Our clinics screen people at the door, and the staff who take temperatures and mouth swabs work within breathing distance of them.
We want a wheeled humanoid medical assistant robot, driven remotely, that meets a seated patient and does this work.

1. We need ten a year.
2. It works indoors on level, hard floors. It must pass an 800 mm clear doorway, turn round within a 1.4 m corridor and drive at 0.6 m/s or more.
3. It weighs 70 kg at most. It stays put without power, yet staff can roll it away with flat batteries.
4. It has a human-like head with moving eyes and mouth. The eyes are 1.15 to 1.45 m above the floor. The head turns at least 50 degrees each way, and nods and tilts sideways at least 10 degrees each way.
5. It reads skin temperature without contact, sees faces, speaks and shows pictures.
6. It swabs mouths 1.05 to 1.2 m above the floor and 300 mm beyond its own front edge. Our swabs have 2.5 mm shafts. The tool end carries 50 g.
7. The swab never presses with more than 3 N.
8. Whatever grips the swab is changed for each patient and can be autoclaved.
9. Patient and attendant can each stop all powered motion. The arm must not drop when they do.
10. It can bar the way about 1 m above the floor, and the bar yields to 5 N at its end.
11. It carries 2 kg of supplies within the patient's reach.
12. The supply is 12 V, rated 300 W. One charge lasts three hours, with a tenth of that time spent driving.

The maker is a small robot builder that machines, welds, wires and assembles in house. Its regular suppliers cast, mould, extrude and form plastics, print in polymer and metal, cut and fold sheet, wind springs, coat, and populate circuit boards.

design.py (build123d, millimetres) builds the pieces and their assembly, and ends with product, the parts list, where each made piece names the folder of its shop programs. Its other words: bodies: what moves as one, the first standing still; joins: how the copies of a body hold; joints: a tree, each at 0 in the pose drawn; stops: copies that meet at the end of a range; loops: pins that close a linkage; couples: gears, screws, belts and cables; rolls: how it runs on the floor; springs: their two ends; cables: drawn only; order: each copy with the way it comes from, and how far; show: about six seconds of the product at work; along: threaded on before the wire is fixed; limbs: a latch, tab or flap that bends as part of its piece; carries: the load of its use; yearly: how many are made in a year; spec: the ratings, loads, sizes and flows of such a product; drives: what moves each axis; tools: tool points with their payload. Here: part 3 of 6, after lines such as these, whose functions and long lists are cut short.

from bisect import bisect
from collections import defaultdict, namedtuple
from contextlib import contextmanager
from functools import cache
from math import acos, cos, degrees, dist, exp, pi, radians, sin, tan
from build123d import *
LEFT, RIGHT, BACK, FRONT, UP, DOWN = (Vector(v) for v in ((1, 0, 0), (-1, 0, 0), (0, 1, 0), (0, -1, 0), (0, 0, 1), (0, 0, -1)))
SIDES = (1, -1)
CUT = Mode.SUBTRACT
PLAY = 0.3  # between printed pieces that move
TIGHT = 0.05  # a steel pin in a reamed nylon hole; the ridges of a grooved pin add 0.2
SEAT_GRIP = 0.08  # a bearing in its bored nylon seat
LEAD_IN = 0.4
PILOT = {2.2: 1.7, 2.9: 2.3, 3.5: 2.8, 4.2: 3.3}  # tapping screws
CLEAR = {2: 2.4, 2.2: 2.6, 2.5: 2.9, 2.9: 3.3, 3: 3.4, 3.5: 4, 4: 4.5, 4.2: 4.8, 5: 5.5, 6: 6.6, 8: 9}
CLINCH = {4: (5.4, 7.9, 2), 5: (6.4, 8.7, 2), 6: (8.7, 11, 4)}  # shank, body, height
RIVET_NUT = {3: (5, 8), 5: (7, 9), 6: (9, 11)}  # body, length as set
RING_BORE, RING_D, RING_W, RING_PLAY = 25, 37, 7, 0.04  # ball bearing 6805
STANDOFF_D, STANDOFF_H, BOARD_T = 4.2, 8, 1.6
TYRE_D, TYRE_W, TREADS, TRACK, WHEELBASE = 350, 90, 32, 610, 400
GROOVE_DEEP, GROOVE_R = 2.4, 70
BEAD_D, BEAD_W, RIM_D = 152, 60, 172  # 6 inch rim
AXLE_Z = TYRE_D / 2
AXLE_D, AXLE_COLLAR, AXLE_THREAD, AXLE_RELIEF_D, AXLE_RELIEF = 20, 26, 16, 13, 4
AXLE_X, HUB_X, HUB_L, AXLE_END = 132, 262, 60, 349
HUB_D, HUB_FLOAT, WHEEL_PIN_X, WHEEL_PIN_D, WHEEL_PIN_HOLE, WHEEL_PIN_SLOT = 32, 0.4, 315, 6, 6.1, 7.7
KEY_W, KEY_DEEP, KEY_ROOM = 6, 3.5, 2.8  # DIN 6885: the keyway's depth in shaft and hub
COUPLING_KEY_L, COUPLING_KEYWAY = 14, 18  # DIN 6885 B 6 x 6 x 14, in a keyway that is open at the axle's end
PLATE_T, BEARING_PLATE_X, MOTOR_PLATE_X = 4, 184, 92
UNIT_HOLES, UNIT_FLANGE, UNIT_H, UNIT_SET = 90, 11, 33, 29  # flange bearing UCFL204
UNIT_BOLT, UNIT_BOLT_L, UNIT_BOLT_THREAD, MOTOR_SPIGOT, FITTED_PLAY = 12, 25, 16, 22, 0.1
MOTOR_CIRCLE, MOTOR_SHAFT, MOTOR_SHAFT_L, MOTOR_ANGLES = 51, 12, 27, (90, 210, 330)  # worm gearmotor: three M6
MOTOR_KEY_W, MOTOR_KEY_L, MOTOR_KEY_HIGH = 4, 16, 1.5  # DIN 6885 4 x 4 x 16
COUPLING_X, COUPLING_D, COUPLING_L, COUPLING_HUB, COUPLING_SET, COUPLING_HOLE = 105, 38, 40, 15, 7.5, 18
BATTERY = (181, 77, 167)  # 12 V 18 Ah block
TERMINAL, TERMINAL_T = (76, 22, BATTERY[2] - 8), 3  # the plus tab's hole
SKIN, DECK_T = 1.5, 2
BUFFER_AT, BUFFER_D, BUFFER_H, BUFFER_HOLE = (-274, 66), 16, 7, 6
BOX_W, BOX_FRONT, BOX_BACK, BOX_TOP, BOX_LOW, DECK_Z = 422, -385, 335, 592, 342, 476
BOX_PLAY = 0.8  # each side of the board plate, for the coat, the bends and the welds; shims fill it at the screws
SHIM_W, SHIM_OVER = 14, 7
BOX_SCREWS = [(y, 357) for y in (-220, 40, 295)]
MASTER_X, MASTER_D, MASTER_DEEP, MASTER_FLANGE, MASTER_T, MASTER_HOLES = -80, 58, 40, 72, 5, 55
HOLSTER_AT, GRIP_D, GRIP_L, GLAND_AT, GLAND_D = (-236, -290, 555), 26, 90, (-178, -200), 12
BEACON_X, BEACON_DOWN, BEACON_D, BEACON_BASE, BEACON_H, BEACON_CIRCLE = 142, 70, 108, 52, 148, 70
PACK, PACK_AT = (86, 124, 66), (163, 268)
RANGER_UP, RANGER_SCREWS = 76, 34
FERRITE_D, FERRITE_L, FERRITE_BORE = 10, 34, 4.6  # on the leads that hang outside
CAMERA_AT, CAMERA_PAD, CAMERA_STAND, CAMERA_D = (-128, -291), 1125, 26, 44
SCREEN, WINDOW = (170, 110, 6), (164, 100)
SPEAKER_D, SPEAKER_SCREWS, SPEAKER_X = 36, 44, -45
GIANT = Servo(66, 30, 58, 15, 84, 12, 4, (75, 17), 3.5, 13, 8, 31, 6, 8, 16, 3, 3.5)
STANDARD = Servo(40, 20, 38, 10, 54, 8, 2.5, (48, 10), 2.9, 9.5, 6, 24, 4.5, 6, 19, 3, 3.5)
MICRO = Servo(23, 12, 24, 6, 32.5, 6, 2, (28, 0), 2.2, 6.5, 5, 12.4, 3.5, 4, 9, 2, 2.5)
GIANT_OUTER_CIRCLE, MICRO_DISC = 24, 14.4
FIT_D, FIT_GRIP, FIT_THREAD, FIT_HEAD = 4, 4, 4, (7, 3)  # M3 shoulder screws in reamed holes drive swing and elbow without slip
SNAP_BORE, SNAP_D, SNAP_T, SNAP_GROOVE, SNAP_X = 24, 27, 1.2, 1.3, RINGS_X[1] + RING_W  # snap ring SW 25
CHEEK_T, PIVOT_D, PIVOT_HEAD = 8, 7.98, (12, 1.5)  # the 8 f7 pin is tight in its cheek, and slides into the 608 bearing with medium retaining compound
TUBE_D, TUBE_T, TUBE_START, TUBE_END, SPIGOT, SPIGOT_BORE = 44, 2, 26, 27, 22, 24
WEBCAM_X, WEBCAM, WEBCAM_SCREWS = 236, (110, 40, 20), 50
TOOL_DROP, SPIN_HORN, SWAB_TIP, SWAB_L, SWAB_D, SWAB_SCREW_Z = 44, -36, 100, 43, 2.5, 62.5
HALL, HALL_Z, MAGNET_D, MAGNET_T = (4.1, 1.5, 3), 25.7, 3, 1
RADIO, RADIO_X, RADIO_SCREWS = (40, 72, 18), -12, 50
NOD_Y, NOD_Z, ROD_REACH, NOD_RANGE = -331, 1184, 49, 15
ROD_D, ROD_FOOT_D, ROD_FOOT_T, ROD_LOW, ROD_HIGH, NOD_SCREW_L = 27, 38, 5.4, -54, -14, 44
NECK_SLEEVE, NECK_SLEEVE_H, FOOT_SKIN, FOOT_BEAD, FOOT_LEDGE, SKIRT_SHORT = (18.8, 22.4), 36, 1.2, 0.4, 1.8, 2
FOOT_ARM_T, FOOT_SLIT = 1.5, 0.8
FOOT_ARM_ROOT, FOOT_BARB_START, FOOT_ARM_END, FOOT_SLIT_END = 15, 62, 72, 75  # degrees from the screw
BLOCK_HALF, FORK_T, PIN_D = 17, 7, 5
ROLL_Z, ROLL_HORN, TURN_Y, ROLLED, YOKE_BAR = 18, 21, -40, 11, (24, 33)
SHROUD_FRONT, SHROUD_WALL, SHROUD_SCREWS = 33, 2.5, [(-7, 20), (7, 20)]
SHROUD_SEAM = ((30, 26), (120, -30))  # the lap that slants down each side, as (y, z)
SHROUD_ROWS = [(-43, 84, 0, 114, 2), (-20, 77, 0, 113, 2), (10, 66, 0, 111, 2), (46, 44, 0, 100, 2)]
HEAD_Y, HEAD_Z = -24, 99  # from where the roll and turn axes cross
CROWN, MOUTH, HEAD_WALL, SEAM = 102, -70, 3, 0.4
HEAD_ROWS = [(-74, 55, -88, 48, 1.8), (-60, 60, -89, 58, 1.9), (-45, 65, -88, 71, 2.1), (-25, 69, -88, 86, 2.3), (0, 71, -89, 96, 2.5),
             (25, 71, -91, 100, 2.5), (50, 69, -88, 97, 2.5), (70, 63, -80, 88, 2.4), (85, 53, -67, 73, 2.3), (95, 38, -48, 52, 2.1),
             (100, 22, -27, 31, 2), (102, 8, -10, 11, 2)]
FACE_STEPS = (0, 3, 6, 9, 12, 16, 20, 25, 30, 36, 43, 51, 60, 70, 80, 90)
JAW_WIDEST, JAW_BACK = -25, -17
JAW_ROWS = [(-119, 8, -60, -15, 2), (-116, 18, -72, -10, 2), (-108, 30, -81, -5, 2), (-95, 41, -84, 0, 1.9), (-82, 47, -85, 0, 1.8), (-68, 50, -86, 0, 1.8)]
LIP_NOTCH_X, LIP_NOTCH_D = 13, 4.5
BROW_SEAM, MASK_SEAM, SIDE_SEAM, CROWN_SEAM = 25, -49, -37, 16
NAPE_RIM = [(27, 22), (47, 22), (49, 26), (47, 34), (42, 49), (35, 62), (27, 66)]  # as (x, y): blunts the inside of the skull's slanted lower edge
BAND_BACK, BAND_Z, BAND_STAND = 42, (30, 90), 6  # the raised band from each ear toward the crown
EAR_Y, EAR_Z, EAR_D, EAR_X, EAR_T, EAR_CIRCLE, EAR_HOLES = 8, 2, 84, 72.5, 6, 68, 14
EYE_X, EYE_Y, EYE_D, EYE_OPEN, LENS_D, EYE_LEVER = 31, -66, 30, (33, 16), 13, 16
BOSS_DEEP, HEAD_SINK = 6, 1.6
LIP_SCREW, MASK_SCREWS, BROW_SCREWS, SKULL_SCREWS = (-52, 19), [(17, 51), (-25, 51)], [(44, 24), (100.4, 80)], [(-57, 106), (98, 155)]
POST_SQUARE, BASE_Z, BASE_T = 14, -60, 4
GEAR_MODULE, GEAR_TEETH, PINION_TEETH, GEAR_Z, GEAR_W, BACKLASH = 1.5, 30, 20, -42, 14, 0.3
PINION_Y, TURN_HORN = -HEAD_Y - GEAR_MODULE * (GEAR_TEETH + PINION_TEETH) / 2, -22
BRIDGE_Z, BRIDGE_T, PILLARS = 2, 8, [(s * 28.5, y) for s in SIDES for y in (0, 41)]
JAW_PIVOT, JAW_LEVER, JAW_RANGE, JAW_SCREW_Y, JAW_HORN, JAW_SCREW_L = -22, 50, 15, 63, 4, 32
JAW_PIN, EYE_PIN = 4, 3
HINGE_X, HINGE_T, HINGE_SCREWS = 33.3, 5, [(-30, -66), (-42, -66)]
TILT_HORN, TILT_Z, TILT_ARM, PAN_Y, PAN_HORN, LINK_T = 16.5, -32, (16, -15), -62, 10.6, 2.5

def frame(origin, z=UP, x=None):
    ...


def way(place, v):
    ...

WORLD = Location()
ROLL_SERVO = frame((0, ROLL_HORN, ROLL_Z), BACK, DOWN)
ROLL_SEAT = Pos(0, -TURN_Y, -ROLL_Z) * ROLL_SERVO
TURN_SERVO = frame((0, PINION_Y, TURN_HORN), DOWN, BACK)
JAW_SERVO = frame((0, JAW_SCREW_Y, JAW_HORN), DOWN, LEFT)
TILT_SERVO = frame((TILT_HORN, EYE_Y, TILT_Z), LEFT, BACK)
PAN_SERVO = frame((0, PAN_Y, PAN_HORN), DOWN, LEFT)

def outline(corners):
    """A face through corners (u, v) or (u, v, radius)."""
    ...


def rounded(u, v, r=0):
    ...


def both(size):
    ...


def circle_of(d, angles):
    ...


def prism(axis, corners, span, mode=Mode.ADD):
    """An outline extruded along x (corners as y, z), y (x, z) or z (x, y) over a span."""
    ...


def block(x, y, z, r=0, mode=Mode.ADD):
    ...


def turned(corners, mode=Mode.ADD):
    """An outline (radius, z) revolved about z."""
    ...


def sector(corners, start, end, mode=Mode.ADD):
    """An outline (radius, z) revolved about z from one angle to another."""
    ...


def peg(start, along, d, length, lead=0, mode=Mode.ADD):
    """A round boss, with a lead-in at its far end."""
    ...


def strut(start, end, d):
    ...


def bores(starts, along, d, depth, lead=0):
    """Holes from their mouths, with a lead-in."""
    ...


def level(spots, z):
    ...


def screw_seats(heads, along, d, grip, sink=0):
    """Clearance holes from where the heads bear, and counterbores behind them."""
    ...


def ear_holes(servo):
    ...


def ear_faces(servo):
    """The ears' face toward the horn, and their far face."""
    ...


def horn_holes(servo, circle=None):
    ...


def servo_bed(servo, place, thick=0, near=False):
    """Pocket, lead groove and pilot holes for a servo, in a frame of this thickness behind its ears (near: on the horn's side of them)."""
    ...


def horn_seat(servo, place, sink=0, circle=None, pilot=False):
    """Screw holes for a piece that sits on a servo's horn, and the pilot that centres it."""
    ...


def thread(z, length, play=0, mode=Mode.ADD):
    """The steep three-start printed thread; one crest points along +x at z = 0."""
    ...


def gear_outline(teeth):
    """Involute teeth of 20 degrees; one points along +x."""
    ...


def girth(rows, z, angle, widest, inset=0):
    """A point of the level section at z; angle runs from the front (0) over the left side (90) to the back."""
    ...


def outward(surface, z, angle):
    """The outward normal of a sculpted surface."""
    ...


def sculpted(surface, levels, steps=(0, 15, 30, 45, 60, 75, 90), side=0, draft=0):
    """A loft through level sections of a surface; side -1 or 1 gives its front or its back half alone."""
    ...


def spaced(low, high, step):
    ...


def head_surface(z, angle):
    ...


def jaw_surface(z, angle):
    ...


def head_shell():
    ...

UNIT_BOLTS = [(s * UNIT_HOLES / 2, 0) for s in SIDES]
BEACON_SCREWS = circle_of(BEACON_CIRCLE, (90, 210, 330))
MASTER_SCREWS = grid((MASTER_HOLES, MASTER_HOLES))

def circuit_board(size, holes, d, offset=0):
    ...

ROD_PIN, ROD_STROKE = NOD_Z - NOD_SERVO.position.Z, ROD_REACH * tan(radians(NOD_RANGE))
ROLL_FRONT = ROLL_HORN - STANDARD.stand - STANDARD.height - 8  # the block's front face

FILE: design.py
def make_nod_screw():
    """The round foot on the nod servo's horn, with the screw that lifts the neck rod; the sleeve snaps under the barbs of four arms in its rim."""
    tip = ROD_FOOT_D / 2 - FOOT_SKIN - 0.1
    barb = FOOT_BEAD + 0.1
    rim, low, high = tip - barb, FOOT_LEDGE - 0.1, ROD_FOOT_T - 1.2
    arm, slit = rim - FOOT_ARM_T, rim - FOOT_ARM_T - FOOT_SLIT
    with BuildPart() as part:
        turned([(0, 0), (rim, 0), (rim, ROD_FOOT_T - 0.8), (rim - 0.8, ROD_FOOT_T), (0, ROD_FOOT_T)])
        with PolarLocations(0, len(horn_holes(GIANT, GIANT_OUTER_CIRCLE))):
            sector([(rim, low), (tip, low + barb), (tip, high - barb), (rim, high)], FOOT_BARB_START, FOOT_ARM_END)
            sector([(slit, 0), (tip, 0), (tip, PLAY), (arm, PLAY), (arm, ROD_FOOT_T), (slit, ROD_FOOT_T)], FOOT_ARM_ROOT, FOOT_ARM_END, CUT)
            sector(rounded((slit, tip), (0, ROD_FOOT_T)), FOOT_ARM_END, FOOT_SLIT_END, CUT)
        thread(ROD_FOOT_T, NOD_SCREW_L - ROD_FOOT_T)
        horn_seat(GIANT, WORLD, 3, GIANT_OUTER_CIRCLE, pilot=True)
    return part.part


def make_neck_sleeve():
    """The thin lower part of the neck rod, and its round foot: it covers the thread and the horn's screws."""
    (bore, outside), r, top = NECK_SLEEVE, ROD_FOOT_D / 2, ROD_FOOT_T + FOOT_SKIN
    lining = r - FOOT_SKIN
    bead = lining - FOOT_BEAD - 0.1
    with BuildPart() as part:
        turned([(bore / 2, ROD_FOOT_T), (lining - 1, ROD_FOOT_T), (lining, ROD_FOOT_T - 1), (lining, FOOT_LEDGE - 0.1), (bead, FOOT_LEDGE - 0.1),
                (bead, 0.9), (lining, 0), (r, 0), (r, top, 2.4), (outside / 2, top, 1), (outside / 2, NECK_SLEEVE_H - LEAD_IN),
                (outside / 2 - LEAD_IN, NECK_SLEEVE_H), (bore / 2, NECK_SLEEVE_H)])
    return part.part


def make_neck_rod():
    """The white rod under the chin: the nod screw's nut, with a skirt over the sleeve and a tongue for its pin."""
    low, high, deep = ROD_PIN + ROD_LOW, ROD_PIN + ROD_HIGH, NECK_SLEEVE_H + ROD_STROKE + 1
    core, skirt = NECK_SLEEVE[0] / 2 - 0.4, NECK_SLEEVE[1] / 2 + 0.4
    with BuildPart() as part:
        turned([(0, low), (core, low, 0.5), (core, deep), (skirt, deep), (skirt, low + SKIRT_SHORT), (skirt + 0.8, low + SKIRT_SHORT), (ROD_D / 2, low + SKIRT_SHORT + 2),
                (ROD_D / 2, high, 2), (0, high)])
        prism("x", [(-6, high - 1), (6, high - 1), (6, ROD_PIN + 6, 5.5), (-6, ROD_PIN + 6, 5.5)], both(14))
        thread(low, high - low - 2, PLAY, CUT)
        bores([(7, 0, ROD_PIN)], RIGHT, PIN_D - TIGHT, 14, LEAD_IN)
        bores([(0, -ROD_D / 2, high - 5)], BACK, 3, 2)
    return part.part


def make_nod_block():
    """Rocks in the neck post, pushed by the rod in its slotted ears; the roll servo sits inside"""
    bed = ROLL_HORN + ear_faces(STANDARD)[1]
    slot_end = ROD_REACH / cos(radians(NOD_RANGE)) + 0.3
    with BuildPart() as part:
        prism("y", rounded(both(2 * BLOCK_HALF), (ROLL_Z - 39, ROLL_Z + 19), 9), (ROLL_FRONT, bed))
        prism("x", [(ROLL_FRONT - 1, -10), (ROLL_FRONT + 9, -22), (ROLL_FRONT - 1, -22)], both(40), CUT)
        for s in SIDES:
            prism("x", [(ROLL_FRONT + 1, -7), (-ROD_REACH - 8, -7, 6), (-ROD_REACH - 8, 7, 6), (ROLL_FRONT + 1, 7)], (s * 7.3, s * 12.5))
            bores([(s * BLOCK_HALF, 0, 0)], RIGHT * s, PIN_D + PLAY, 5.5, LEAD_IN)
        r = (PIN_D + PLAY) / 2
        prism("x", rounded((-slot_end - r, -ROD_REACH + r), both(2 * r), r), both(30), CUT)
        servo_bed(STANDARD, ROLL_SERVO)
        bores([(0, ROLL_FRONT, ROLL_Z)], BACK, PIN_D + PLAY, 6, LEAD_IN)
        block(both(6), (-18, -7), (-22, -10), 1, CUT)  # the servo's lead and its plug
    return part.part


YOKE_BACK, YOKE_FRONT = ROLL_HORN - TURN_Y, ROLL_FRONT - PLAY - TURN_Y  # its legs' inner faces


def make_roll_yoke():
    """Straddles the nod block, and carries the post on which the head turns"""
    seat = HEAD_Z + BASE_Z
    with BuildPart() as part:
        prism("z", [(-15, -15, 14), (15, -15, 14), (13, YOKE_BACK + 7), (-13, YOKE_BACK + 7)], YOKE_BAR)
        prism("y", [(-13, -13, 9), (13, -13, 9), (13, YOKE_BAR[0] + 1), (-13, YOKE_BAR[0] + 1)], (YOKE_BACK, YOKE_BACK + 7))
        prism("y", [(-7, -7, 6.5), (7, -7, 6.5), (12, YOKE_BAR[0] + 1), (-12, YOKE_BAR[0] + 1)], (YOKE_FRONT - FORK_T, YOKE_FRONT))
        peg((0, 0, YOKE_BAR[0]), UP, 28.5, seat - YOKE_BAR[0])
        peg((0, 0, seat), UP, RING_BORE - RING_PLAY, 2 * RING_W - PLAY, LEAD_IN)
        block(both(POST_SQUARE), both(POST_SQUARE), (seat, HEAD_Z + GEAR_Z + GEAR_W - 3 - PLAY), 2)
        bores([(0, 0, HEAD_Z + GEAR_Z + GEAR_W)], DOWN, PILOT[4.2], 18)
        horn_seat(STANDARD, ROLL_SEAT, 4)
        bores([(0, YOKE_FRONT - FORK_T, 0)], BACK, PIN_D - TIGHT, FORK_T, LEAD_IN)
        bores([(x, YOKE_BACK + 7, z) for x, z in SHROUD_SCREWS], FRONT, PILOT[2.9], 7)
    return part.part

def make_neck_shroud():
    """The collar behind the neck rod; it rolls with the head."""
    collar = lambda inset: lambda z, a: girth(SHROUD_ROWS, z, a, SHROUD_FRONT + inset, inset * 1.15)
    low, high = SHROUD_ROWS[0][0], SHROUD_ROWS[-1][0]
    with BuildPart() as part:
        add(sculpted(collar(0), spaced(low, high, 14), side=1))
        with BuildPart(mode=CUT):
            prism("x", [*SHROUD_SEAM, *[(y, z - 1.5) for y, z in SHROUD_SEAM[::-1]]], both(220))
            add(sculpted(collar(0.7), spaced(low - 1, high + 1, 14), side=1), mode=CUT)
        add(sculpted(collar(SHROUD_WALL), spaced(low - 1, high + 1, 14), side=1), mode=CUT)
        prism("y", [(-30, 50), (-30, 0), (-42, low - 1), (42, low - 1), (30, 0), (30, 50)], (SHROUD_FRONT - 1, SHROUD_FRONT + 4), CUT)
        prism("x", [(20, 24), (46, 24), (84, high - 2), (140, high - 2), (140, 60), (20, 60)], both(220), CUT)
        for x, z in SHROUD_SCREWS:
            peg((x, YOKE_BACK + 7, z), BACK, 10, 36.5)
        screw_seats([(x, YOKE_BACK + 10, z) for x, z in SHROUD_SCREWS], FRONT, 2.9, 3, 50)
    return part.part


# ======================================================================== Head
def on_head(z, angle, deep=0):
    """A place on the head's surface, its z pointing out."""
    normal = outward(head_surface, z, angle)
    return frame(head_surface(z, angle) - normal * deep, normal)


def mirrored(spots):
    return [(z, s * angle) for z, angle in spots for s in SIDES]


def shell_bosses(spots):
    """Where a screw goes through a shell: a boss inside, the head sunk."""
    with Locations([on_head(*spot) for spot in spots]):
        peg((0, 0, -2), DOWN, 7.5, BOSS_DEEP - 2)
        screw_seats([(0, 0, -HEAD_SINK)], DOWN, 2.2, BOSS_DEEP, 6)


def screw_post(spot, anchor):
    """What such a screw goes into, on a strut from an anchor."""
    strut(anchor, on_head(*spot, BOSS_DEEP + 4.5).position, 5.6)
    with Locations(on_head(*spot, BOSS_DEEP)):
        peg((0, 0, 0), DOWN, 7, 9)
        bores([(0, 0, 0)], DOWN, PILOT[2.2], 7)


def tab(spot, root):
    """A screw post that grows from the inside of a neighbouring shell."""
    with Locations(on_head(*root, 1.8)):
        peg((0, 0, 0), DOWN, 7, 13)
    screw_post(spot, on_head(*root, BOSS_DEEP + 4.5).position)


def mask_outline(g):
    """The eye mask as (y, z), grown by g."""
    return [(-120, BROW_SEAM + g), (MASK_SEAM + g, BROW_SEAM + g), (MASK_SEAM + g, -31 - g, 5), (-72, -37 - g, 40), (-120, -39 - g)]


def make_face_plate():
    """The mask with the eye openings and the nose."""
    wide, tall = EYE_OPEN
    with BuildPart() as part:
        add(head_shell())
        prism("x", mask_outline(-SEAM / 2), both(200), Mode.INTERSECT)
        for s in SIDES:
            with BuildSketch(Plane.XZ.offset(55)):
                with Locations(Pos(s * EYE_X, 0) * Rot(0, 0, s * 6)):
                    add(outline([(-wide / 2 - 1.5, 0, 0.8), (0, -tall * 0.62, 15), (wide / 2 + 1.5, 0, 0.8), (0, tall * 0.66, 15)]))
            extrude(amount=60, mode=CUT)
            with Locations((s * EYE_X, EYE_Y, 0)):
                Sphere(EYE_D / 2 + 0.9, rotation=(0, 0, 90), mode=CUT)
        for z, angle in mirrored(BROW_SCREWS[:1]):
            tab((z, angle), (BROW_SEAM - 5, angle))
        shell_bosses(mirrored(MASK_SCREWS))
    return part.part


def make_lower_face():
    """Upper lip, nostrils, cheeks, and the strips beside the mask."""
    with BuildPart() as part:
        add(head_shell())
        prism("x", [(-120, MOUTH - 5), (SIDE_SEAM - SEAM / 2, MOUTH - 5), (SIDE_SEAM - SEAM / 2, BROW_SEAM - SEAM / 2), (MASK_SEAM + SEAM / 2, BROW_SEAM - SEAM / 2),
                    *mask_outline(SEAM / 2)[2:]], both(200), Mode.INTERSECT)
        for z, angle in mirrored(MASK_SCREWS):
            tab((z, angle), (z, angle * 63 / 51))
        shell_bosses(mirrored([LIP_SCREW]))
        for s in SIDES:
            prism("x", [(-54, -49, 1), (-43, -50, 1), (-47, -40, 1)], (s * 45, s * 80), CUT)  # the three-cornered hole in each cheek
            bores([(s * 8, -95, -50)], UP, 6, 8)  # nostril
    return part.part


def make_brow_left():
    with BuildPart() as part:
        add(head_shell())
        block((SEAM / 2, 100), (-120, CROWN_SEAM - SEAM / 2), (BROW_SEAM + SEAM / 2, 120), mode=Mode.INTERSECT)
        bores([(50, EAR_Y, EAR_Z)], LEFT, EAR_D + 2 * SEAM, 40)
        shell_bosses(BROW_SCREWS)
    return part.part


def make_brow_right():
    with BuildPart() as part:
        add(mirror(make_brow_left(), Plane.YZ, mode=Mode.PRIVATE))
    return part.part


EAR_SCREWS = circle_of(EAR_CIRCLE, (90, 270))


def make_skull_left():
    """Side and back of the skull, with the ring that takes the ear cover, and a raised band above it."""
    layer = lambda inset: sculpted(lambda z, a: girth(HEAD_ROWS, z, a, 0, inset), spaced(BAND_Z[0] - 2, BAND_Z[1] + 2, 6), side=1)
    with BuildPart() as band:
        add(layer(-BAND_STAND))
        block((0, 100), (CROWN_SEAM - 1, BAND_BACK), BAND_Z, mode=Mode.INTERSECT)
        add(layer(HEAD_WALL - 0.5), mode=CUT)
        bores([(EAR_X - 1, EAR_Y, EAR_Z)], LEFT, EAR_D + 2 * SEAM, 20)
    with BuildPart() as part:
        add(head_shell())
        add(band.part)
        prism("x", [(SIDE_SEAM + SEAM / 2, MOUTH - 5), (19, MOUTH - 5), (62, -44), (120, -44), (120, 120), (CROWN_SEAM + SEAM / 2, 120),
                    (CROWN_SEAM + SEAM / 2, BROW_SEAM - SEAM / 2), (SIDE_SEAM + SEAM / 2, BROW_SEAM - SEAM / 2)], (SEAM / 2, 100), Mode.INTERSECT)
        prism("z", NAPE_RIM, (MOUTH - 5, -38), CUT)
        with Locations(frame((EAR_X, EAR_Y, EAR_Z), LEFT, BACK)):
            peg((0, 0, 0), DOWN, EAR_D, 15)
            bores([(0, 0, 0)], DOWN, 58, 20, LEAD_IN)
            bores([(0, 0, -8)], DOWN, EAR_D - 6, 12)
            bores(level(EAR_SCREWS, 0), DOWN, PILOT[2.2], 8)
        shell_bosses(SKULL_SCREWS)
    return part.part


def make_skull_right():
    with BuildPart() as part:
        add(mirror(make_skull_left(), Plane.YZ, mode=Mode.PRIVATE))
    return part.part


def make_ear_cover():
    """A disc with a ring of holes, a sunk field with a raised ring and a middle boss, and a groove to the rear."""
    r = EAR_D / 2
    with BuildPart() as part:
        turned([(0, 0), (26, 0), (26, -2), (28.4, -2), (28.8, -1.6), (28.8, 0), (r, 0), (r, EAR_T - 2, 1), (r - 3, EAR_T, 2), (27, EAR_T), (25, EAR_T - 3),
                (20, EAR_T - 3), (19, EAR_T - 1.5), (17, EAR_T - 1.5), (16, EAR_T - 3), (10, EAR_T - 3), (8, EAR_T), (4, EAR_T), (4, EAR_T - 3), (0, EAR_T - 3)])
        block((14, r + 1), both(3), (EAR_T - 2.5, EAR_T), mode=CUT)
        bores(level(circle_of(EAR_CIRCLE, [90 + 360 * k / EAR_HOLES for k in range(EAR_HOLES)]), EAR_T), DOWN, 5, 3)
        screw_seats(level(EAR_SCREWS, EAR_T - 3), DOWN, 2.2, 3)
    return part.part


def make_jaw():
    """Chin and lower lip, with two lugs for the hinges."""
    rise = lambda z: HEAD_WALL * min((MOUTH - z) / 40, 1)
    lining = lambda z, a: girth(JAW_ROWS, z - rise(z), a, JAW_WIDEST, HEAD_WALL + 0.5) + UP * rise(z)
    with BuildPart() as part:
        add(sculpted(jaw_surface, [-119, -118, -116.5, -114.5, -112] + spaced(-109, MOUTH - 1, 3), FACE_STEPS))
        add(sculpted(lining, [-115, -113.5, -111] + spaced(-107, MOUTH + 1, 6)), mode=CUT)
        prism("x", [(JAW_BACK, MOUTH + 2), (JAW_BACK - 3, -92, 30), (-48, -122), (30, -122), (30, MOUTH + 2)], both(120), CUT)
        for s in SIDES:
            prism("x", rounded((-47, -25), (-83, -61.5), 4), (s * 26, s * (HINGE_X - 0.05)))
            normal = outward(jaw_surface, -78, s * 79)
            strut(jaw_surface(-78, s * 79) - normal * 1.8, (s * 29, -36, -77), 8)
            bores([(s * HINGE_X, y, z) for y, z in HINGE_SCREWS], RIGHT * s, PILOT[2.9], 8)
            prism("x", [(-48, -88, 1), (-38, -88, 1), (-46, -100, 1)], (s * 24, s * 60), CUT)  # the three-cornered hole in each side
            bores([(s * LIP_NOTCH_X, -100, MOUTH - 1)], BACK, LIP_NOTCH_D, 25)
    return part.part


def make_jaw_hinge():
    """A rocker as (y, z): the jaw on its front leg, the nut's pin in its rear slot"""
    slot_end, r = JAW_LEVER / cos(radians(JAW_RANGE)) + 0.3, (JAW_PIN + PLAY) / 2
    with BuildPart() as part:
        with BuildSketch():
            add(outline([(JAW_LEVER + 8, JAW_PIVOT - 6, 5), (JAW_LEVER + 8, JAW_PIVOT + 6, 5), (-8, JAW_PIVOT + 8, 10), (-48, -60, 6), (-48, -71, 4), (-24, -71, 4),
                         (-22, -54, 10), (2, JAW_PIVOT - 9, 10)]))
            add(outline(rounded((JAW_LEVER - r, slot_end + r), (JAW_PIVOT - r, JAW_PIVOT + r), r)), mode=CUT)
            with Locations((0, JAW_PIVOT)):
                Circle(r, mode=CUT)
            with Locations(HINGE_SCREWS):
                Circle(CLEAR[2.9] / 2, mode=CUT)
        extrude(amount=HINGE_T)
    return part.part


def make_jaw_screw():
    with BuildPart() as part:
        Cylinder(STANDARD.circle / 2 + 4.2, STANDARD.grip, align=(Align.CENTER, Align.CENTER, Align.MIN))
        thread(STANDARD.grip, JAW_SCREW_L - STANDARD.grip)
        horn_seat(STANDARD, WORLD, pilot=True)
    return part.part


def make_jaw_nut():
    middle, reach = JAW_HORN - JAW_PIVOT, JAW_SCREW_Y - JAW_LEVER
    with BuildPart() as part:
        peg((0, 0, middle - 6), UP, 20, 12)
        prism("x", rounded((3, reach + 4), (middle - 4, middle + 4), 3), both(24))
        thread(middle - 6, 12, PLAY, CUT)
        bores([(12, reach, middle)], RIGHT, JAW_PIN - TIGHT, 24, LEAD_IN)
    return part.part


def make_head_base():
    """Turns on the neck post's two bearings, and carries eyes, jaw, bridge and shells"""
    top, axis = BASE_Z + BASE_T, -HEAD_Y
    with BuildPart() as part:
        prism("z", [(-33, 46, 5), (-33, -10, 4), (-21, -22, 8), (-21, -72, 5), (21, -72, 5), (21, -22, 8), (33, -10, 4), (33, 46, 5)], (BASE_Z, top))
        peg((0, axis, BASE_Z), UP, 44, 16)
        for x, y in PILLARS:
            with Locations((x, y, 0)):
                block(both(9), both(10), (top - 1, BRIDGE_Z), 2)
        prism("x", [(-71, top - 1), (0.5, top - 1), (0.5, -49), (-41, -49), (-41, TILT_Z + 10, 4), (EYE_Y + 5, TILT_Z + 10), (EYE_Y + 5, 5, 4.5), (EYE_Y - 5, 5, 4.5),
                    (EYE_Y - 5, TILT_Z + 10), (-78, TILT_Z + 8, 2), (-78, TILT_Z - 8, 2)], both(7))
        prism("x", [(-1, top - 1), (6, top - 1), (6, -49), (-1, -49)], both(7))
        for s in SIDES:
            screw_post((LIP_SCREW[0], s * LIP_SCREW[1]), (s * 16, -64, top - 0.5))
            screw_post((SKULL_SCREWS[0][0], s * SKULL_SCREWS[0][1]), (s * 27, 19, top - 0.5))
            bores([(s * 33, 0, JAW_PIVOT)], RIGHT * s, JAW_PIN - TIGHT, 9, LEAD_IN)
        bores([(0, axis, BASE_Z)], UP, RING_D - SEAT_GRIP, 2 * RING_W, LEAD_IN)
        bores([(0, axis, BASE_Z)], UP, 33, 16)
        bores(level(PILLARS, BRIDGE_Z), DOWN, PILOT[2.9], 10)
        servo_bed(MICRO, TILT_SERVO)
        bores([(3.5, EYE_Y, 0)], RIGHT, EYE_PIN - TIGHT, 7, LEAD_IN)
    return part.part


def make_servo_bridge():
    """Holds the turn and jaw servos over the gears; four struts reach the crown"""
    top, jaw_bed = BRIDGE_Z + BRIDGE_T, JAW_HORN - ear_faces(STANDARD)[1]
    with BuildPart() as part:
        block(both(66), (-6, 47), (BRIDGE_Z, top), 5)
        block((-19, 22), (44, 50), (top - 1, jaw_bed + 8))
        for s in SIDES:
            for spot, y in ((BROW_SCREWS[1], 12), (SKULL_SCREWS[1], 28)):
                screw_post((spot[0], s * spot[1]), (s * 20.5, y, top - 2))
        servo_bed(GIANT, TURN_SERVO, BRIDGE_T)
        servo_bed(STANDARD, JAW_SERVO, 8)
        screw_seats(level(PILLARS, BRIDGE_Z + 4), DOWN, 2.9, 4, BRIDGE_T)
    return part.part


def make_turn_gear():
    """Stands still on the post's square, and holds the bearings' inner rings down"""
    with BuildPart() as part:
        add(extrude(Rot(0, 0, -90) * gear_outline(GEAR_TEETH), GEAR_W, dir=UP, mode=Mode.PRIVATE))
        peg((0, 0, 0), DOWN, 28, GEAR_Z - BASE_Z - 14)
        block(both(POST_SQUARE + 0.2), both(POST_SQUARE + 0.2), (-5, GEAR_W - 3), 2, CUT)
        screw_seats([(0, 0, GEAR_W)], DOWN, 4.2, 3)
    return part.part


def make_turn_pinion():
    """On the turn servo's horn"""
    hub = TURN_HORN - GEAR_Z - GEAR_W
    with BuildPart() as part:
        add(extrude(Pos(0, 0, hub) * Rot(0, 0, 180 / PINION_TEETH) * gear_outline(PINION_TEETH), GEAR_W, dir=UP, mode=Mode.PRIVATE))
        peg((0, 0, 0), UP, 25.5, hub)
        horn_seat(GIANT, WORLD, hub + GEAR_W, pilot=True)
    return part.part


def make_eye_carrier():
    """Tilts about the line through both eyes; each finger goes into an eyeball, and the pan servo rides on top"""
    bed = PAN_HORN - ear_faces(MICRO)[0]
    with BuildPart() as part:
        block(both(2 * EYE_X + 8), (11.5, 18), (-9, -3), 1)
        for s in SIDES:
            block((s * EYE_X - 4, s * EYE_X + 4), (-4, 16), (-9, -3), 3.9)
            prism("x", [(-5, -5, 4), (3, -9), (14, -9), (14, -3), (5, 0), (3, 4.5), (-5, 4.5)], (s * 3.8, s * 11))
            block((s * 7.2, s * 11), (-5, -0.5), (4, bed - 1))
        prism("x", [(TILT_ARM[0] - 3.5, -8), (TILT_ARM[0] - 3.5, TILT_ARM[1] - 3.5, 3), (TILT_ARM[0] + 3.5, TILT_ARM[1] - 3.5, 3), (TILT_ARM[0] + 2, -8)], (13, TILT_HORN + MICRO.grip))
        block((-12, 22.5), (-5.5, 9), (bed - 5, bed), 1.5)
        servo_bed(MICRO, Pos(0, -EYE_Y, 0) * PAN_SERVO, near=True)
        with Locations((0, PAN_Y - EYE_Y)):
            block(both(MICRO.horn_d), both(MICRO_DISC + 2 * PLAY), (bed - 5, bed), 5.5, CUT)  # lets the crank pass
        bores([(11, 0, 0)], RIGHT, EYE_PIN + PLAY, 22)
        bores([(s * EYE_X, 0, -3) for s in SIDES], DOWN, EYE_PIN - TIGHT, 6, LEAD_IN)
        bores([(TILT_HORN + MICRO.grip, *TILT_ARM)], RIGHT, PILOT[2.2], 6)
    return part.part


def make_eyeball():
    with BuildPart() as part:
        Sphere(EYE_D / 2, rotation=(90, 0, 0))
        block(both(40), (6, 20), both(40), mode=CUT)
        block(both(15), (-5, 7), (-9 - PLAY, -3 + PLAY), 2, CUT)
        block(both(15), (0, 7), (-9 - PLAY, -3 + PLAY), mode=CUT)
        block(both(7), (0, EYE_LEVER + 3.5), (1, 5), 3.4)
        peg((0, EYE_LEVER, 5), UP, 3, LINK_T + 0.5, LEAD_IN)
        bores([(0, 0, EYE_D / 2)], DOWN, EYE_PIN + PLAY, EYE_D)
        bores([(0, -EYE_D / 2, 0)], BACK, LENS_D + 0.1, 8)
        block((3.6, 6.6), (-9, 7), (-1.5, 4), mode=CUT)  # the sensor's lead, with its 5 x 2.8 plug
    return part.part


def make_eye_tie():
    """Ties both eyeballs to the pan crank"""
    step = PAN_Y - EYE_Y
    with BuildPart() as part:
        with BuildSketch():
            add(outline([(-EYE_X - 3.5, -3.5, 3.4), (EYE_X + 3.5, -3.5, 3.4), (EYE_X + 3.5, 3.5, 3.4), (9, 3.5, 4), (0, step + 5, 4), (-9, 3.5, 4), (-EYE_X - 3.5, 3.5, 3.4)]))
            with Locations((-EYE_X, 0), (0, step), (EYE_X, 0)):
                Circle((3 + PLAY) / 2, mode=CUT)
        extrude(amount=LINK_T)
    return part.part


def crank(tip):
    """An arm on a micro servo's horn."""
    block(both(MICRO.horn_d), both(MICRO_DISC), (0, MICRO.grip), 6)
    with Locations(Rot(0, 0, -Vector(tip).get_signed_angle(LEFT, UP))):
        block((0, Vector(tip).length + 3), both(6), (0, MICRO.grip), 2.9)
    horn_seat(MICRO, WORLD, pilot=True)


def make_pan_crank():
    with BuildPart() as part:
        crank((0, -EYE_LEVER))
        peg((0, -EYE_LEVER, MICRO.grip), UP, 3, LINK_T + 0.5, LEAD_IN)
    return part.part


def make_tilt_crank():
    with BuildPart() as part:
        crank(TILT_ARM)
        peg((*TILT_ARM, 1), DOWN, 5.6, 3.5)
        bores([(*TILT_ARM, MICRO.grip)], DOWN, PILOT[2.2], 5)
    return part.part


def make_tilt_link():
    with BuildPart() as part:
        with BuildSketch():
            SlotCenterToCenter(-TILT_Z, 6.5)
            with GridLocations(-TILT_Z, 0, 2, 1):
                Circle((2.2 + PLAY) / 2, mode=CUT)
        extrude(amount=LINK_T)
    return part.part


# ======================================================================== Bought parts, to their outside sizes
def make_screw(kind, d, length):
    """The head stands on z = 0, the shank points down."""
    r, tip = d / 2, 0.12 * d if d < 6 else 0.6
    shank = [(0, -length), (r - tip, -length), (r, tip - length), (r, 0)]
    with BuildPart() as part:
        if kind == "TAPPING":
            turned([(0, -length), (0.1 * d, -length), (r, 0.8 * d - length), (r, 0), (0.95 * d, 0), (0.95 * d, 0.48 * d), (0.62 * d, 0.83 * d), (0, 0.83 * d)])
            for size in ((0.2 * d, d), (d, 0.2 * d)):
                block(both(size[0]), both(size[1]), (0.4 * d, d), mode=CUT)
        elif kind == "ISO4017":
            turned(shank + [(0, 0)])
            prism("z", circle_of({6: 10}[d] / cos(pi / 6), range(0, 360, 60)), (0, {6: 4}[d]))
        else:
            high = {"ISO7380": 0.55 * d, "ISO4762": d, "ISO4026": 0}[kind]
            wide = {2: 1.9, 2.5: 2.25, 3: 2.75, 4: 3.5, 8: 6.5}.get(d)
            head = {"ISO7380": lambda: [(0.95 * d, 0), (0.95 * d, 0.09 * d), (0.8 * d, 0.3 * d), (0.38 * d, high)],
                    "ISO4762": lambda: [(wide, 0), (wide, 0.9 * d), (wide - 0.1 * d, high)], "ISO4026": list}[kind]()
            turned(shank + head + [(0, high)])
            prism("z", circle_of((0.85 if kind == "ISO4762" else 0.6) * d, range(0, 360, 60)), (high - 0.35 * d, high), CUT)
    return part.part


def make_lock_nut(d):
    flats, high, top = {5: (8, 4.7, 6.2), 6: (10, 5.2, 7), 10: (16, 8.4, 11.4), 16: (24, 14.8, 19.6)}[d]
    with BuildPart() as part:
        prism("z", circle_of(flats / cos(pi / 6), range(0, 360, 60)), (0, high))
        turned([(0, high), (0.47 * flats, high), (0.4 * flats, top), (0, top)])
        bores([(0, 0, 0)], UP, d, top)
    return part.part


def make_nut(d, flats, high):
    with BuildPart() as part:
        prism("z", circle_of(flats / cos(pi / 6), range(0, 360, 60)), (0, high))
        bores([(0, 0, 0)], UP, d, high)
    return part.part


def make_unit_bolt():
    """Shoulder screw ISO 7379; the head stands on z = 0."""
    r, tip = (UNIT_BOLT - 0.04) / 2, -UNIT_BOLT_L - UNIT_BOLT_THREAD
    with BuildPart() as part:
        turned([(0, tip), (4.4, tip), (5, tip + 0.6), (5, -UNIT_BOLT_L), (r - LEAD_IN, -UNIT_BOLT_L), (r, LEAD_IN - UNIT_BOLT_L), (r, 0), (9, 0), (9, 8.2), (8.2, 9), (0, 9)])
        prism("z", circle_of(6 / cos(pi / 6), range(0, 360, 60)), (4.5, 9), CUT)
    return part.part


def make_wheel_pin():
    """From under its knob; a sprung ball stands out beyond the hub."""
    r, tip = WHEEL_PIN_D / 2, -HUB_D - 6
    with BuildPart() as part:
        turned([(0, tip), (r - 1, tip), (r, tip + 1), (r, 0), (4.5, 0), (4.5, 4), (6.5, 5), (6.5, 8, 1), (0, 8)])
        with Locations((0, r - 0.9, -HUB_D - 1.3)):
            Sphere(1.5)
    return part.part


def make_snap_ring():
    with BuildPart() as part:
        turned(rounded((SNAP_BORE / 2, SNAP_D / 2), (0, SNAP_T)))
        block((0, SNAP_D), both(3), (0, SNAP_T), mode=CUT)
    return part.part


def make_ring(bore, outside, high):
    """Washers, bearing rings and standoffs."""
    with BuildPart() as part:
        turned(rounded((bore / 2, outside / 2), (0, high)))
    return part.part


def make_shim():
    """About its screw; the slot opens upward, and the tail ends at the box's lower edge."""
    with BuildPart() as part:
        block(both(SHIM_W), (BOX_LOW - BOX_SCREWS[0][1], SHIM_OVER), (0, BOX_PLAY), 2)
        block(both(CLEAR[5]), (-CLEAR[5] / 2, 2 * SHIM_OVER), (0, BOX_PLAY), CLEAR[5] / 2, CUT)
    return part.part


def make_clinch_nut(d):
    shank, body, high = CLINCH[d]
    with BuildPart() as part:
        turned([(d / 2, -0.9), (shank / 2, -0.9), (shank / 2, 0), (body / 2, 0), (body / 2, high), (d / 2, high)])
    return part.part


def make_rivet_nut(d):
    """Thin-headed and flush with z = 0; the bulge that grips behind the wall is left off"""
    body, length = RIVET_NUT[d]
    with BuildPart() as part:
        turned(rounded((d / 2, body / 2), (-length, 0)))
    return part.part


def make_magnet():
    with BuildPart() as part:
        peg((0, 0, 0), UP, MAGNET_D, MAGNET_T)
    return part.part


def make_hall_switch():
    """A flat TO-92 case, about the middle of its face; its three legs run on as its lead"""
    wide, thick, high = HALL
    with BuildPart() as part:
        block(both(wide), (-thick, 0), both(high))
    return part.part


def make_dowel(d, length):
    r, c = d / 2, d / 10
    with BuildPart() as part:
        turned([(0, 0), (r - c, 0), (r, c), (r, length - c), (r - c, length), (0, length)])
    return part.part


def make_pivot_pin():
    head, high = PIVOT_HEAD
    length = CHEEK_T + PLAY + 7
    with BuildPart() as part:
        turned([(0, 0), (PIVOT_D / 2 - 0.8, 0), (PIVOT_D / 2, 0.8), (PIVOT_D / 2, length - high), (head / 2, length - high), (head / 2, length), (0, length)])
        bores([(0, 0, length)], DOWN, 3.3, 8)
    return part.part


def make_fitted_screw(length, head=None):
    """A ground shank on an M3 stud, which points down from z = 0: a shoulder screw, or without the head a drive pin."""
    r, top = FIT_D / 2, length + (head[1] if head else 0)
    end = [(r, length), (head[0] / 2, length), (head[0] / 2, top)] if head else [(r, length - LEAD_IN), (r - LEAD_IN, length)]
    with BuildPart() as part:
        turned([(0, -FIT_THREAD), (1.2, -FIT_THREAD), (1.5, 0.3 - FIT_THREAD), (1.5, 0), (r, 0), *end, (0, top)])
        prism("z", circle_of(2.3, range(0, 360, 60)), (top - 1.5, top), CUT)
    return part.part


def make_rod(d, length, along):
    with BuildPart() as part:
        peg((0, 0, 0), along, d, length, 0.5)
    return part.part


def make_key():
    with BuildPart() as part:
        block(both(COUPLING_KEY_L), both(KEY_W), (0, KEY_W))
    return part.part


def make_buffer():
    """Its round head stands on z = 0, and its stem snaps through the sheet."""
    r = BUFFER_HOLE / 2
    with BuildPart() as part:
        turned([(0, -SKIN - 3), (r - 1, -SKIN - 3), (r + 0.6, -SKIN), (r, -SKIN), (r, 0), (BUFFER_D / 2, 0), (BUFFER_D / 2, BUFFER_H, 6), (0, BUFFER_H)])
    return part.part


def make_gland():
    r = GLAND_D / 2
    with BuildPart() as part:
        turned([(0, -8), (r, -8), (r, 5.5), (8.35, 5.5), (8.35, 16), (r, 22), (0, 22)])
        prism("z", circle_of(15 / cos(pi / 6), range(0, 360, 60)), (0, 3.5))
        bores([(0, 0, -8)], UP, 6.5, 30)
    return part.part


def make_grommet(hole, sheet):
    r = hole / 2
    with BuildPart() as part:
        turned([(r - 2, 1.5), (r + 2, 1.5), (r + 2, 0), (r, 0), (r, -sheet), (r + 0.6, -sheet), (r, -sheet - 1.5), (r - 2, -sheet - 1.5)])
    return part.part


def make_tyre():
    """About z, with a diamond tread."""
    r, side = TYRE_D / 2, TYRE_W / 2
    with BuildPart() as groove:
        with BuildSketch(Plane.XY.offset(-1)):
            with Locations((r - 13, 0)):
                Rectangle(30, 124)
            with Locations((r - GROOVE_DEEP - GROOVE_R, 0)):
                Circle(GROOVE_R, mode=CUT)
        extrude(amount=2)
    with BuildPart() as part:
        turned([(BEAD_D / 2, -BEAD_W / 2), (RIM_D / 2 + 1, -BEAD_W / 2), (RIM_D / 2 + 14, -side, 30), (r, -side, side), (r, side, side), (RIM_D / 2 + 14, side, 30),
                (RIM_D / 2 + 1, BEAD_W / 2), (BEAD_D / 2, BEAD_W / 2)])
        for hand in SIDES:
            add([Rot(0, 0, 360 * (k + 0.5) / TREADS) * Rot(45 * hand, 0, 0) * groove.part for k in range(TREADS)], mode=CUT, clean=False)
    return part.part


def make_rim():
    """Dished, with a cross-drilled hub of 20 mm bore; +z is outward."""
    r, w, inner = BEAD_D / 2, BEAD_W / 2, HUB_X - TRACK / 2
    with BuildPart() as part:
        turned([(AXLE_D / 2, inner), (20, inner), (20, -8), (r - 14, -4), (r - 3, -10), (r - 3, -w - 3), (RIM_D / 2, -w - 3), (RIM_D / 2, -w), (r, -w), (r, w), (RIM_D / 2, w),
                (RIM_D / 2, w + 3, 1), (r - 3, w + 3, 3), (r - 5, 10, 6), (r - 16, 0, 8), (24, -3, 3), (HUB_D / 2, 2), (HUB_D / 2, inner + HUB_L),
                (AXLE_D / 2, inner + HUB_L)])
        bores([(0, HUB_D / 2, WHEEL_PIN_X - TRACK / 2)], FRONT, WHEEL_PIN_HOLE, HUB_D)
        bores(level(circle_of(92, range(30, 390, 72)), 20), DOWN, 20, 40)
        strut((0, -r + 6, 12), (0, -r + 22, 30), 7)  # valve
    return part.part


def make_bearing_unit():
    """UCFL204 housing with its outer ring; the two holes lie along x."""
    with BuildPart() as part:
        prism("z", [(-73, 0, 11.5), (0, -33, 30), (73, 0, 11.5), (0, 33, 30)], (0, UNIT_FLANGE))
        peg((0, 0, 0), UP, 56, 25.5, 2)
        bores([(0, 0, 0)], UP, 29.2, 26)
        bores(level(UNIT_BOLTS, 0), UP, UNIT_BOLT, UNIT_FLANGE)
    return part.part


def make_bearing_insert():
    """Inner ring with its set-screw collar."""
    with BuildPart() as part:
        turned(rounded((AXLE_D / 2, 14.5), (2, UNIT_H)))
        bores([(0, 0, UNIT_SET)], BACK, 6, 15)
    return part.part


def make_coupling():
    """Oldham coupling, from the motor's end: two keyed hubs, with a set screw over each key."""
    r, near, far = COUPLING_D / 2, COUPLING_HUB, COUPLING_L - COUPLING_HUB
    with BuildPart() as part:
        turned([(MOTOR_SHAFT / 2, 0), (r, 0), (r, near), (r - 1, near), (r - 1, far), (r, far), (r, COUPLING_L), (AXLE_D / 2, COUPLING_L), (AXLE_D / 2, far),
                (COUPLING_HOLE / 2, far), (COUPLING_HOLE / 2, near), (MOTOR_SHAFT / 2, near)])
        block(both(MOTOR_KEY_W), (0, MOTOR_SHAFT / 2 + MOTOR_KEY_HIGH + 0.3), (0, near), mode=CUT)
        block(both(KEY_W), (0, AXLE_D / 2 + KEY_ROOM), (far, COUPLING_L), mode=CUT)
        bores([(0, 0, z) for z in (COUPLING_SET, COUPLING_L - COUPLING_SET)], BACK, 6, COUPLING_D)
    return part.part


MOTOR_CAN = (-28, -36)  # its axis, as x and z


def make_gearmotor():
    """Wiper gearmotor: worm housing behind z = 0, the can along +y."""
    with BuildPart() as part:
        peg((0, 0, -10), DOWN, 78, 36, 3)
        peg((0, 0, -11), UP, MOTOR_SPIGOT, 11 + PLATE_T, LEAD_IN)
        for spot in level(circle_of(MOTOR_CIRCLE, MOTOR_ANGLES), 0):
            peg(spot, DOWN, 14, 12)
        peg((MOTOR_CAN[0], -22, MOTOR_CAN[1]), BACK, 26, 66, 3)
        with Locations(frame((MOTOR_CAN[0], 42, MOTOR_CAN[1]), BACK)):
            turned([(0, 0), (33, 0), (33, 7), (30, 7), (30, 88, 8), (11, 88), (11, 96, 3), (0, 96)])
        bores(level(circle_of(MOTOR_CIRCLE, MOTOR_ANGLES), 0), DOWN, 6, 12)
        bores([(0, 0, PLATE_T)], DOWN, MOTOR_SHAFT + 0.1, 30 + PLATE_T)
    return part.part


def make_gearmotor_shaft():
    """With its key."""
    with BuildPart() as part:
        peg((0, 0, -29.9), UP, MOTOR_SHAFT, 29.9 + MOTOR_SHAFT_L, 0.5)
        prism("y", rounded(both(MOTOR_KEY_W), (MOTOR_SHAFT_L - 1 - MOTOR_KEY_L, MOTOR_SHAFT_L - 1), MOTOR_KEY_W / 2), (0, MOTOR_SHAFT / 2 + MOTOR_KEY_HIGH))
    return part.part


def make_battery():
    length, width, high = BATTERY
    with BuildPart() as part:
        block(both(length), both(width), (0, high), 4)
        for s in SIDES:
            block((s * 62, s * 95), (8, 40), (high - 16, high), mode=CUT)
            block((s * (TERMINAL[0] - 6), s * (TERMINAL[0] + 6)), (TERMINAL[1], TERMINAL[1] + TERMINAL_T), (high - 17, high - 2))
            bores([(s * TERMINAL[0], *TERMINAL[1:])], BACK, CLEAR[5], TERMINAL_T)
    return part.part


def make_terminal_fuse():
    """In its cover, from the face that lies on the battery's tab; it stands up along +y."""
    with BuildPart() as part:
        block(both(18), (-6, 28), (0, 11), 2)
        bores([(0, 0, 0)], UP, 5, 9)
    return part.part


def make_module_board(size, holes, d, parts, offset=0):
    """A bought board with its tall parts, as (x, y, length, width, height)."""
    with BuildPart() as part:
        add(circuit_board(size, holes, d, offset))
        for x, y, length, width, high in parts:
            with Locations((x, y, BOARD_T)):
                block(both(length), both(width), (0, high))
    return part.part


def make_potted(pitch, width, high, ear=3, hole=CLEAR[4]):
    """A unit in a case, with two ears along x."""
    with BuildPart() as part:
        block(both(pitch + 9), both(min(width, 16)), (0, ear), 4)
        block(both(pitch - 10), both(width), (0, high), 3)
        bores([(s * pitch / 2, 0, 0) for s in SIDES], UP, hole, ear)
    return part.part


def make_panel_unit(head):
    """For a 22 mm panel hole; the panel's face is z = 0."""
    with BuildPart() as part:
        turned([(0, -44), (10.5, -44), (10.5, -16), (11, -16), (11, 0), (15, 0), (15, 5), *head])
    return part.part


def make_stop_button():
    return make_panel_unit([(9, 5), (9, 16), (20, 16), (20, 22, 3), (12, 27, 20), (0, 27)])


def make_hand_stop():
    """A grip with the mushroom on top and the lead below; it hangs by its collar, on z = 0."""
    r = GRIP_D / 2
    with BuildPart() as part:
        turned([(0, -GRIP_L), (3.5, -GRIP_L), (5, 15 - GRIP_L), (r, 20 - GRIP_L, 4), (r, 0), (17, 0), (17, 10), (9, 10), (9, 18), (18, 18), (18, 24, 3), (11, 29, 18), (0, 29)])
    return part.part


def make_ferrite():
    r, end = FERRITE_D / 2, FERRITE_L / 2
    with BuildPart() as part:
        turned([(FERRITE_BORE / 2, -end), (r - 1.7, -end), (r, 7 - end, 6), (r, end - 7, 6), (r - 1.7, end), (FERRITE_BORE / 2, end)])
    return part.part


def make_master_switch():
    """A battery switch with a square flange; the panel's face is z = 0."""
    with BuildPart() as part:
        block(both(MASTER_FLANGE), both(MASTER_FLANGE), (0, MASTER_T), 8)
        peg((0, 0, 0), DOWN, MASTER_D, MASTER_DEEP, 2)
        peg((0, 0, MASTER_T), UP, 48, 8, 2)
        block(both(10), both(46), (MASTER_T + 7, MASTER_T + 24), 4)
        bores(level(MASTER_SCREWS, 0), UP, CLEAR[5], MASTER_T)
    return part.part


def make_charge_socket():
    return make_panel_unit([(8, 5), (8, -8), (0, -8)])

def make_beacon_base():
    with BuildPart() as part:
        turned([(0, 0), (BEACON_D / 2 + 2, 0), (BEACON_D / 2 + 2, 12), (BEACON_D / 2 - 2, 16), (BEACON_D / 2, BEACON_BASE), (0, BEACON_BASE)])
        bores(level(BEACON_SCREWS, 0), UP, 4, 10)
    return part.part


def make_beacon_dome():
    with BuildPart() as part:
        turned([(0, BEACON_BASE), (BEACON_D / 2 - 1, BEACON_BASE), (BEACON_D / 2 - 5, BEACON_H, 36), (0, BEACON_H)])
    return part.part


def make_aerial():
    with BuildPart() as part:
        turned([(0, 0), (7, 0), (7, 12), (2, 16), (2, 92), (6, 95), (6, 98), (0, 98)])
        bores([(0, 0, 0)], UP, 4, 9)
    return part.part


def make_swab_pack():
    """A soft pack that lies on the rear deck."""
    with BuildPart() as part:
        Box(*PACK, align=(Align.CENTER, Align.CENTER, Align.MIN))
        fillet(part.edges(), 28)
    return part.part


def make_range_sensor():
    with BuildPart() as part:
        add(make_potted(RANGER_SCREWS, 26, 14, 2.5, CLEAR[3]))
        peg((0, 0, 8), Vector(0, 1, 1), 14, 17, 1)
    return part.part


def make_servo_case(servo):
    top, middle = -servo.stand, servo.length / 2 - servo.offset
    with BuildPart() as part:
        block((-servo.offset, servo.length - servo.offset), both(servo.width), (top - servo.height, top), 1)
        block((middle - servo.ears / 2, middle + servo.ears / 2), both(servo.width - 1), ear_faces(servo), 1.5)
        bores(level(ear_holes(servo), top), DOWN, CLEAR[servo.screw], servo.drop + servo.ear_t)
        bores([(0, 0, top)], DOWN, servo.spline + 0.1, 8)
    return part.part


def servo_threads(servo):
    return horn_holes(servo) + (horn_holes(servo, GIANT_OUTER_CIRCLE) if servo is GIANT else [])


def make_servo_horn(servo):
    """The splined output with its round horn."""
    with BuildPart() as part:
        peg((0, 0, 0), DOWN, servo.horn_d, servo.horn_t)
        peg((0, 0, 0), DOWN, servo.spline, servo.stand + 7.9)
        bores(level(servo_threads(servo), 0), DOWN, servo.bolt, servo.horn_t)
        bores([(0, 0, 0)], DOWN, servo.spline, 2)
    return part.part


def make_screen():
    with BuildPart() as part:
        block(both(SCREEN[0]), both(SCREEN[1]), (-SCREEN[2], 0), 1)
    return part.part


def make_speaker():
    with BuildPart() as part:
        block(both(SPEAKER_SCREWS + 7), both(8), (-BOARD_T, 0), 3)
        turned([(0, -9), (9, -9), (9, -4), (SPEAKER_D / 2, -BOARD_T), (SPEAKER_D / 2, 3), (SPEAKER_D / 2 - 2, 3), (6, 0), (0, 0)])
        bores([(s * SPEAKER_SCREWS / 2, 0, 0) for s in SIDES], DOWN, CLEAR[2.2], BOARD_T)
    return part.part


def make_webcam():
    """From the forearm's axis; it looks along +z."""
    length, high, deep = WEBCAM
    with BuildPart() as part:
        block(both(length), both(high), (TUBE_D / 2 - 6, TUBE_D / 2 + deep - 2), high / 2 - 1)
        fillet(part.faces().sort_by(Axis.Z)[-1].edges(), 4)
        bores([(-length, 0, 0)], LEFT, TUBE_D, 2 * length)
        bores([(s * WEBCAM_SCREWS / 2, 0, 0) for s in SIDES], UP, 4, TUBE_D / 2 + 10)
    return part.part


def make_webcam_face():
    """The bright trim: a long plate with a window, and two rings beside the window."""
    face = TUBE_D / 2 + WEBCAM[2] - 2
    with BuildPart() as part:
        block((-48, 44), both(26), (face, face + 1.5), 10)
        block((-28, -2), both(22), (face, face + 2), 3, CUT)
        for x in (11, 30):
            peg((x, 0, face), UP, 16, 4)
            bores([(x, 0, face)], UP, 11, 4)
    return part.part


def make_round_camera():
    """A ball on a short stem; it looks along -y."""
    with BuildPart() as part:
        peg((0, 0, 0), UP, 16, 12)
        with Locations((0, 0, 8 + CAMERA_D / 2)):
            Sphere(CAMERA_D / 2)
            peg((0, 0, 0), FRONT, 30, CAMERA_D / 2, 1)
            bores([(0, -CAMERA_D / 2, 0)], BACK, 20, 4, 2)
            peg((0, 0, 0), UP, 10, CAMERA_D / 2 + 6, 1)
        bores([(0, 0, 0)], UP, 4, 7)
    return part.part


def make_lens_ring():
    """The bright ring round the ball camera's lens."""
    with BuildPart() as part:
        with Locations(frame((0, -CAMERA_D / 2, 8 + CAMERA_D / 2), FRONT)):
            turned([(12, 0), (14, 0), (14, 0.8), (13.3, 1.5), (12, 1.5)])
    return part.part


def make_radio():
    """With two rod aerials; its ears lie along x."""
    width, length, high = RADIO
    with BuildPart() as part:
        block(both(RADIO_SCREWS + 8), both(10), (0, 3), 3)
        block(both(width), (-length + 20, 20), (0, high), 3)
        bores([(s * RADIO_SCREWS / 2, 0, 0) for s in SIDES], UP, CLEAR[2.9], 3)
        peg((-10, -46, 10), Vector(-0.28, -0.88, 0.38), 9, 92, 1.5)
        peg((12, 8, 12), Vector(0.6, 0.8, 0.02), 9, 72, 1.5)
    return part.part


def make_swab():
    with BuildPart() as part:
        turned([(0, 0), (SWAB_D / 2, 0), (SWAB_D / 2, SWAB_L - 24), (4, SWAB_L - 20, 3), (4, SWAB_L, 3.5), (0, SWAB_L)])
    return part.part


def make_eye_module():
    with BuildPart() as part:
        Sphere(EYE_D / 2 + 0.3, rotation=(90, 0, 0))
        peg((0, -7, 0), FRONT, LENS_D, 10, mode=Mode.INTERSECT)
    return part.part


# ======================================================================== Where each copy goes, in the order of assembly
# Set screws, motor bolts, battery rods and the screws in spine and servo horns go in with medium threadlocker. Printed screws, gears and pins are greased.
PLACES, BODIES, JOINS, STEPS = defaultdict(list), defaultdict(list), [], [[]]
SERVO_PARTS, MOTOR_PARTS = {}, {}
SERVO_KIND = {"Giant": GIANT, "Sail": GIANT, "Standard": STANDARD, "Light": STANDARD, "Micro": MICRO}


def copy(piece, place=WORLD, body="cart"):
    PLACES[piece].append(place)
    BODIES[body].append(f"{piece}-{len(PLACES[piece])}")
    return BODIES[body][-1]


def put(copies, *moves, **how):
    """One step; the moves lead from the place outward."""
    if len(moves) == 1:
        how.update({"from": list(moves[0].normalized()), "travel": round(moves[0].length)})
    elif moves:
        how["path"] = [list(move) for move in moves]
    STEPS[-1].append({"put": list(copies), **how})
    return copies


def fit(piece, place, body, *moves, join=None):
    name, = put([copy(piece, place, body)], *moves)
    if join:
        JOINS.append([name, *join])
    return name


def screws(piece, place, heads, out, body="cart", join=None, travel=None):
    """Copies of a fastener, whose z lies along out, in one step."""
    names = [copy(piece, place * frame(head, out), body) for head in heads]
    put(names, way(place, out) * (travel or float(piece.rpartition("x")[2]) + 4))
    if join:
        JOINS.extend([name, *join] for name in names)
    return names


def shell_screws(piece, places, deep, body="cart"):
    for place in places:
        screws(piece, place, [(0, 0, -deep)], UP, body)


@contextmanager
def group(name, *moves):
    """Built aside, and then put in as one."""
    STEPS.append([])
    yield
    steps = STEPS.pop()
    STEPS[-1].append({"group": name, "steps": steps})
    put(["@" + name], *moves)


def weld(a, *others):
    JOINS.extend([a, b, "weld"] for b in others)


def fit_servo(joint, kind, place, case, horn, *moves, near=False, turned_to=None):
    """A servo, by default from the side its ears lie on, and its ear screws; turned_to places a horn that is not centred."""
    servo, out = SERVO_KIND[kind], DOWN if near else UP
    SERVO_PARTS[joint] = put([copy(f"{kind} servo", place, case), copy(f"{kind} horn", turned_to or place, horn)], *(moves or [way(place, out) * (servo.height + 12)]))
    screws(f"Tapping screw {servo.screw}x{servo.screw_l}", place, level(ear_holes(servo), ear_faces(servo)[near]), out, case)


def servo_kind(joint):
    return SERVO_PARTS[joint][0].split()[0]


def horn_screws(servo, place, body, circle=None):
    screws("Cap screw M2x6" if servo is MICRO else "Button screw M3x8", place, level(horn_holes(servo, circle), servo.grip), UP, body)


def fit_bearing(size, place, seat, outer, inner, travel=15):
    names = put([copy(f"Bearing {size} outer ring", place, outer), copy(f"Bearing {size} inner ring", place, inner)], way(place, UP) * travel)
    JOINS.append([names[0], seat, "press"])
    return names[1]


def fit_pin(size, start, out, place, body, seat, kind="Grooved pin"):
    return fit(f"{kind} {size}", place * frame(start, out), body, way(place, out) * (int(size.split("x")[1]) + 8), join=(seat, "press"))


def clinch(d, place, spots, out, sheet):
    screws(f"Clinch nut M{d}", place, spots, out, join=(sheet, "press"), travel=8)


WHEELS = {f"{end} {side} wheel": (s, y) for end, y in (("front", -WHEELBASE / 2), ("rear", WHEELBASE / 2)) for side, s in (("left", 1), ("right", -1))}


def on_axle(wheel, x):
    """A place on a wheel's axis: z outward, y up."""
    s, y = WHEELS[wheel]
    return frame((s * x, y, AXLE_Z), LEFT * s, BACK * s)
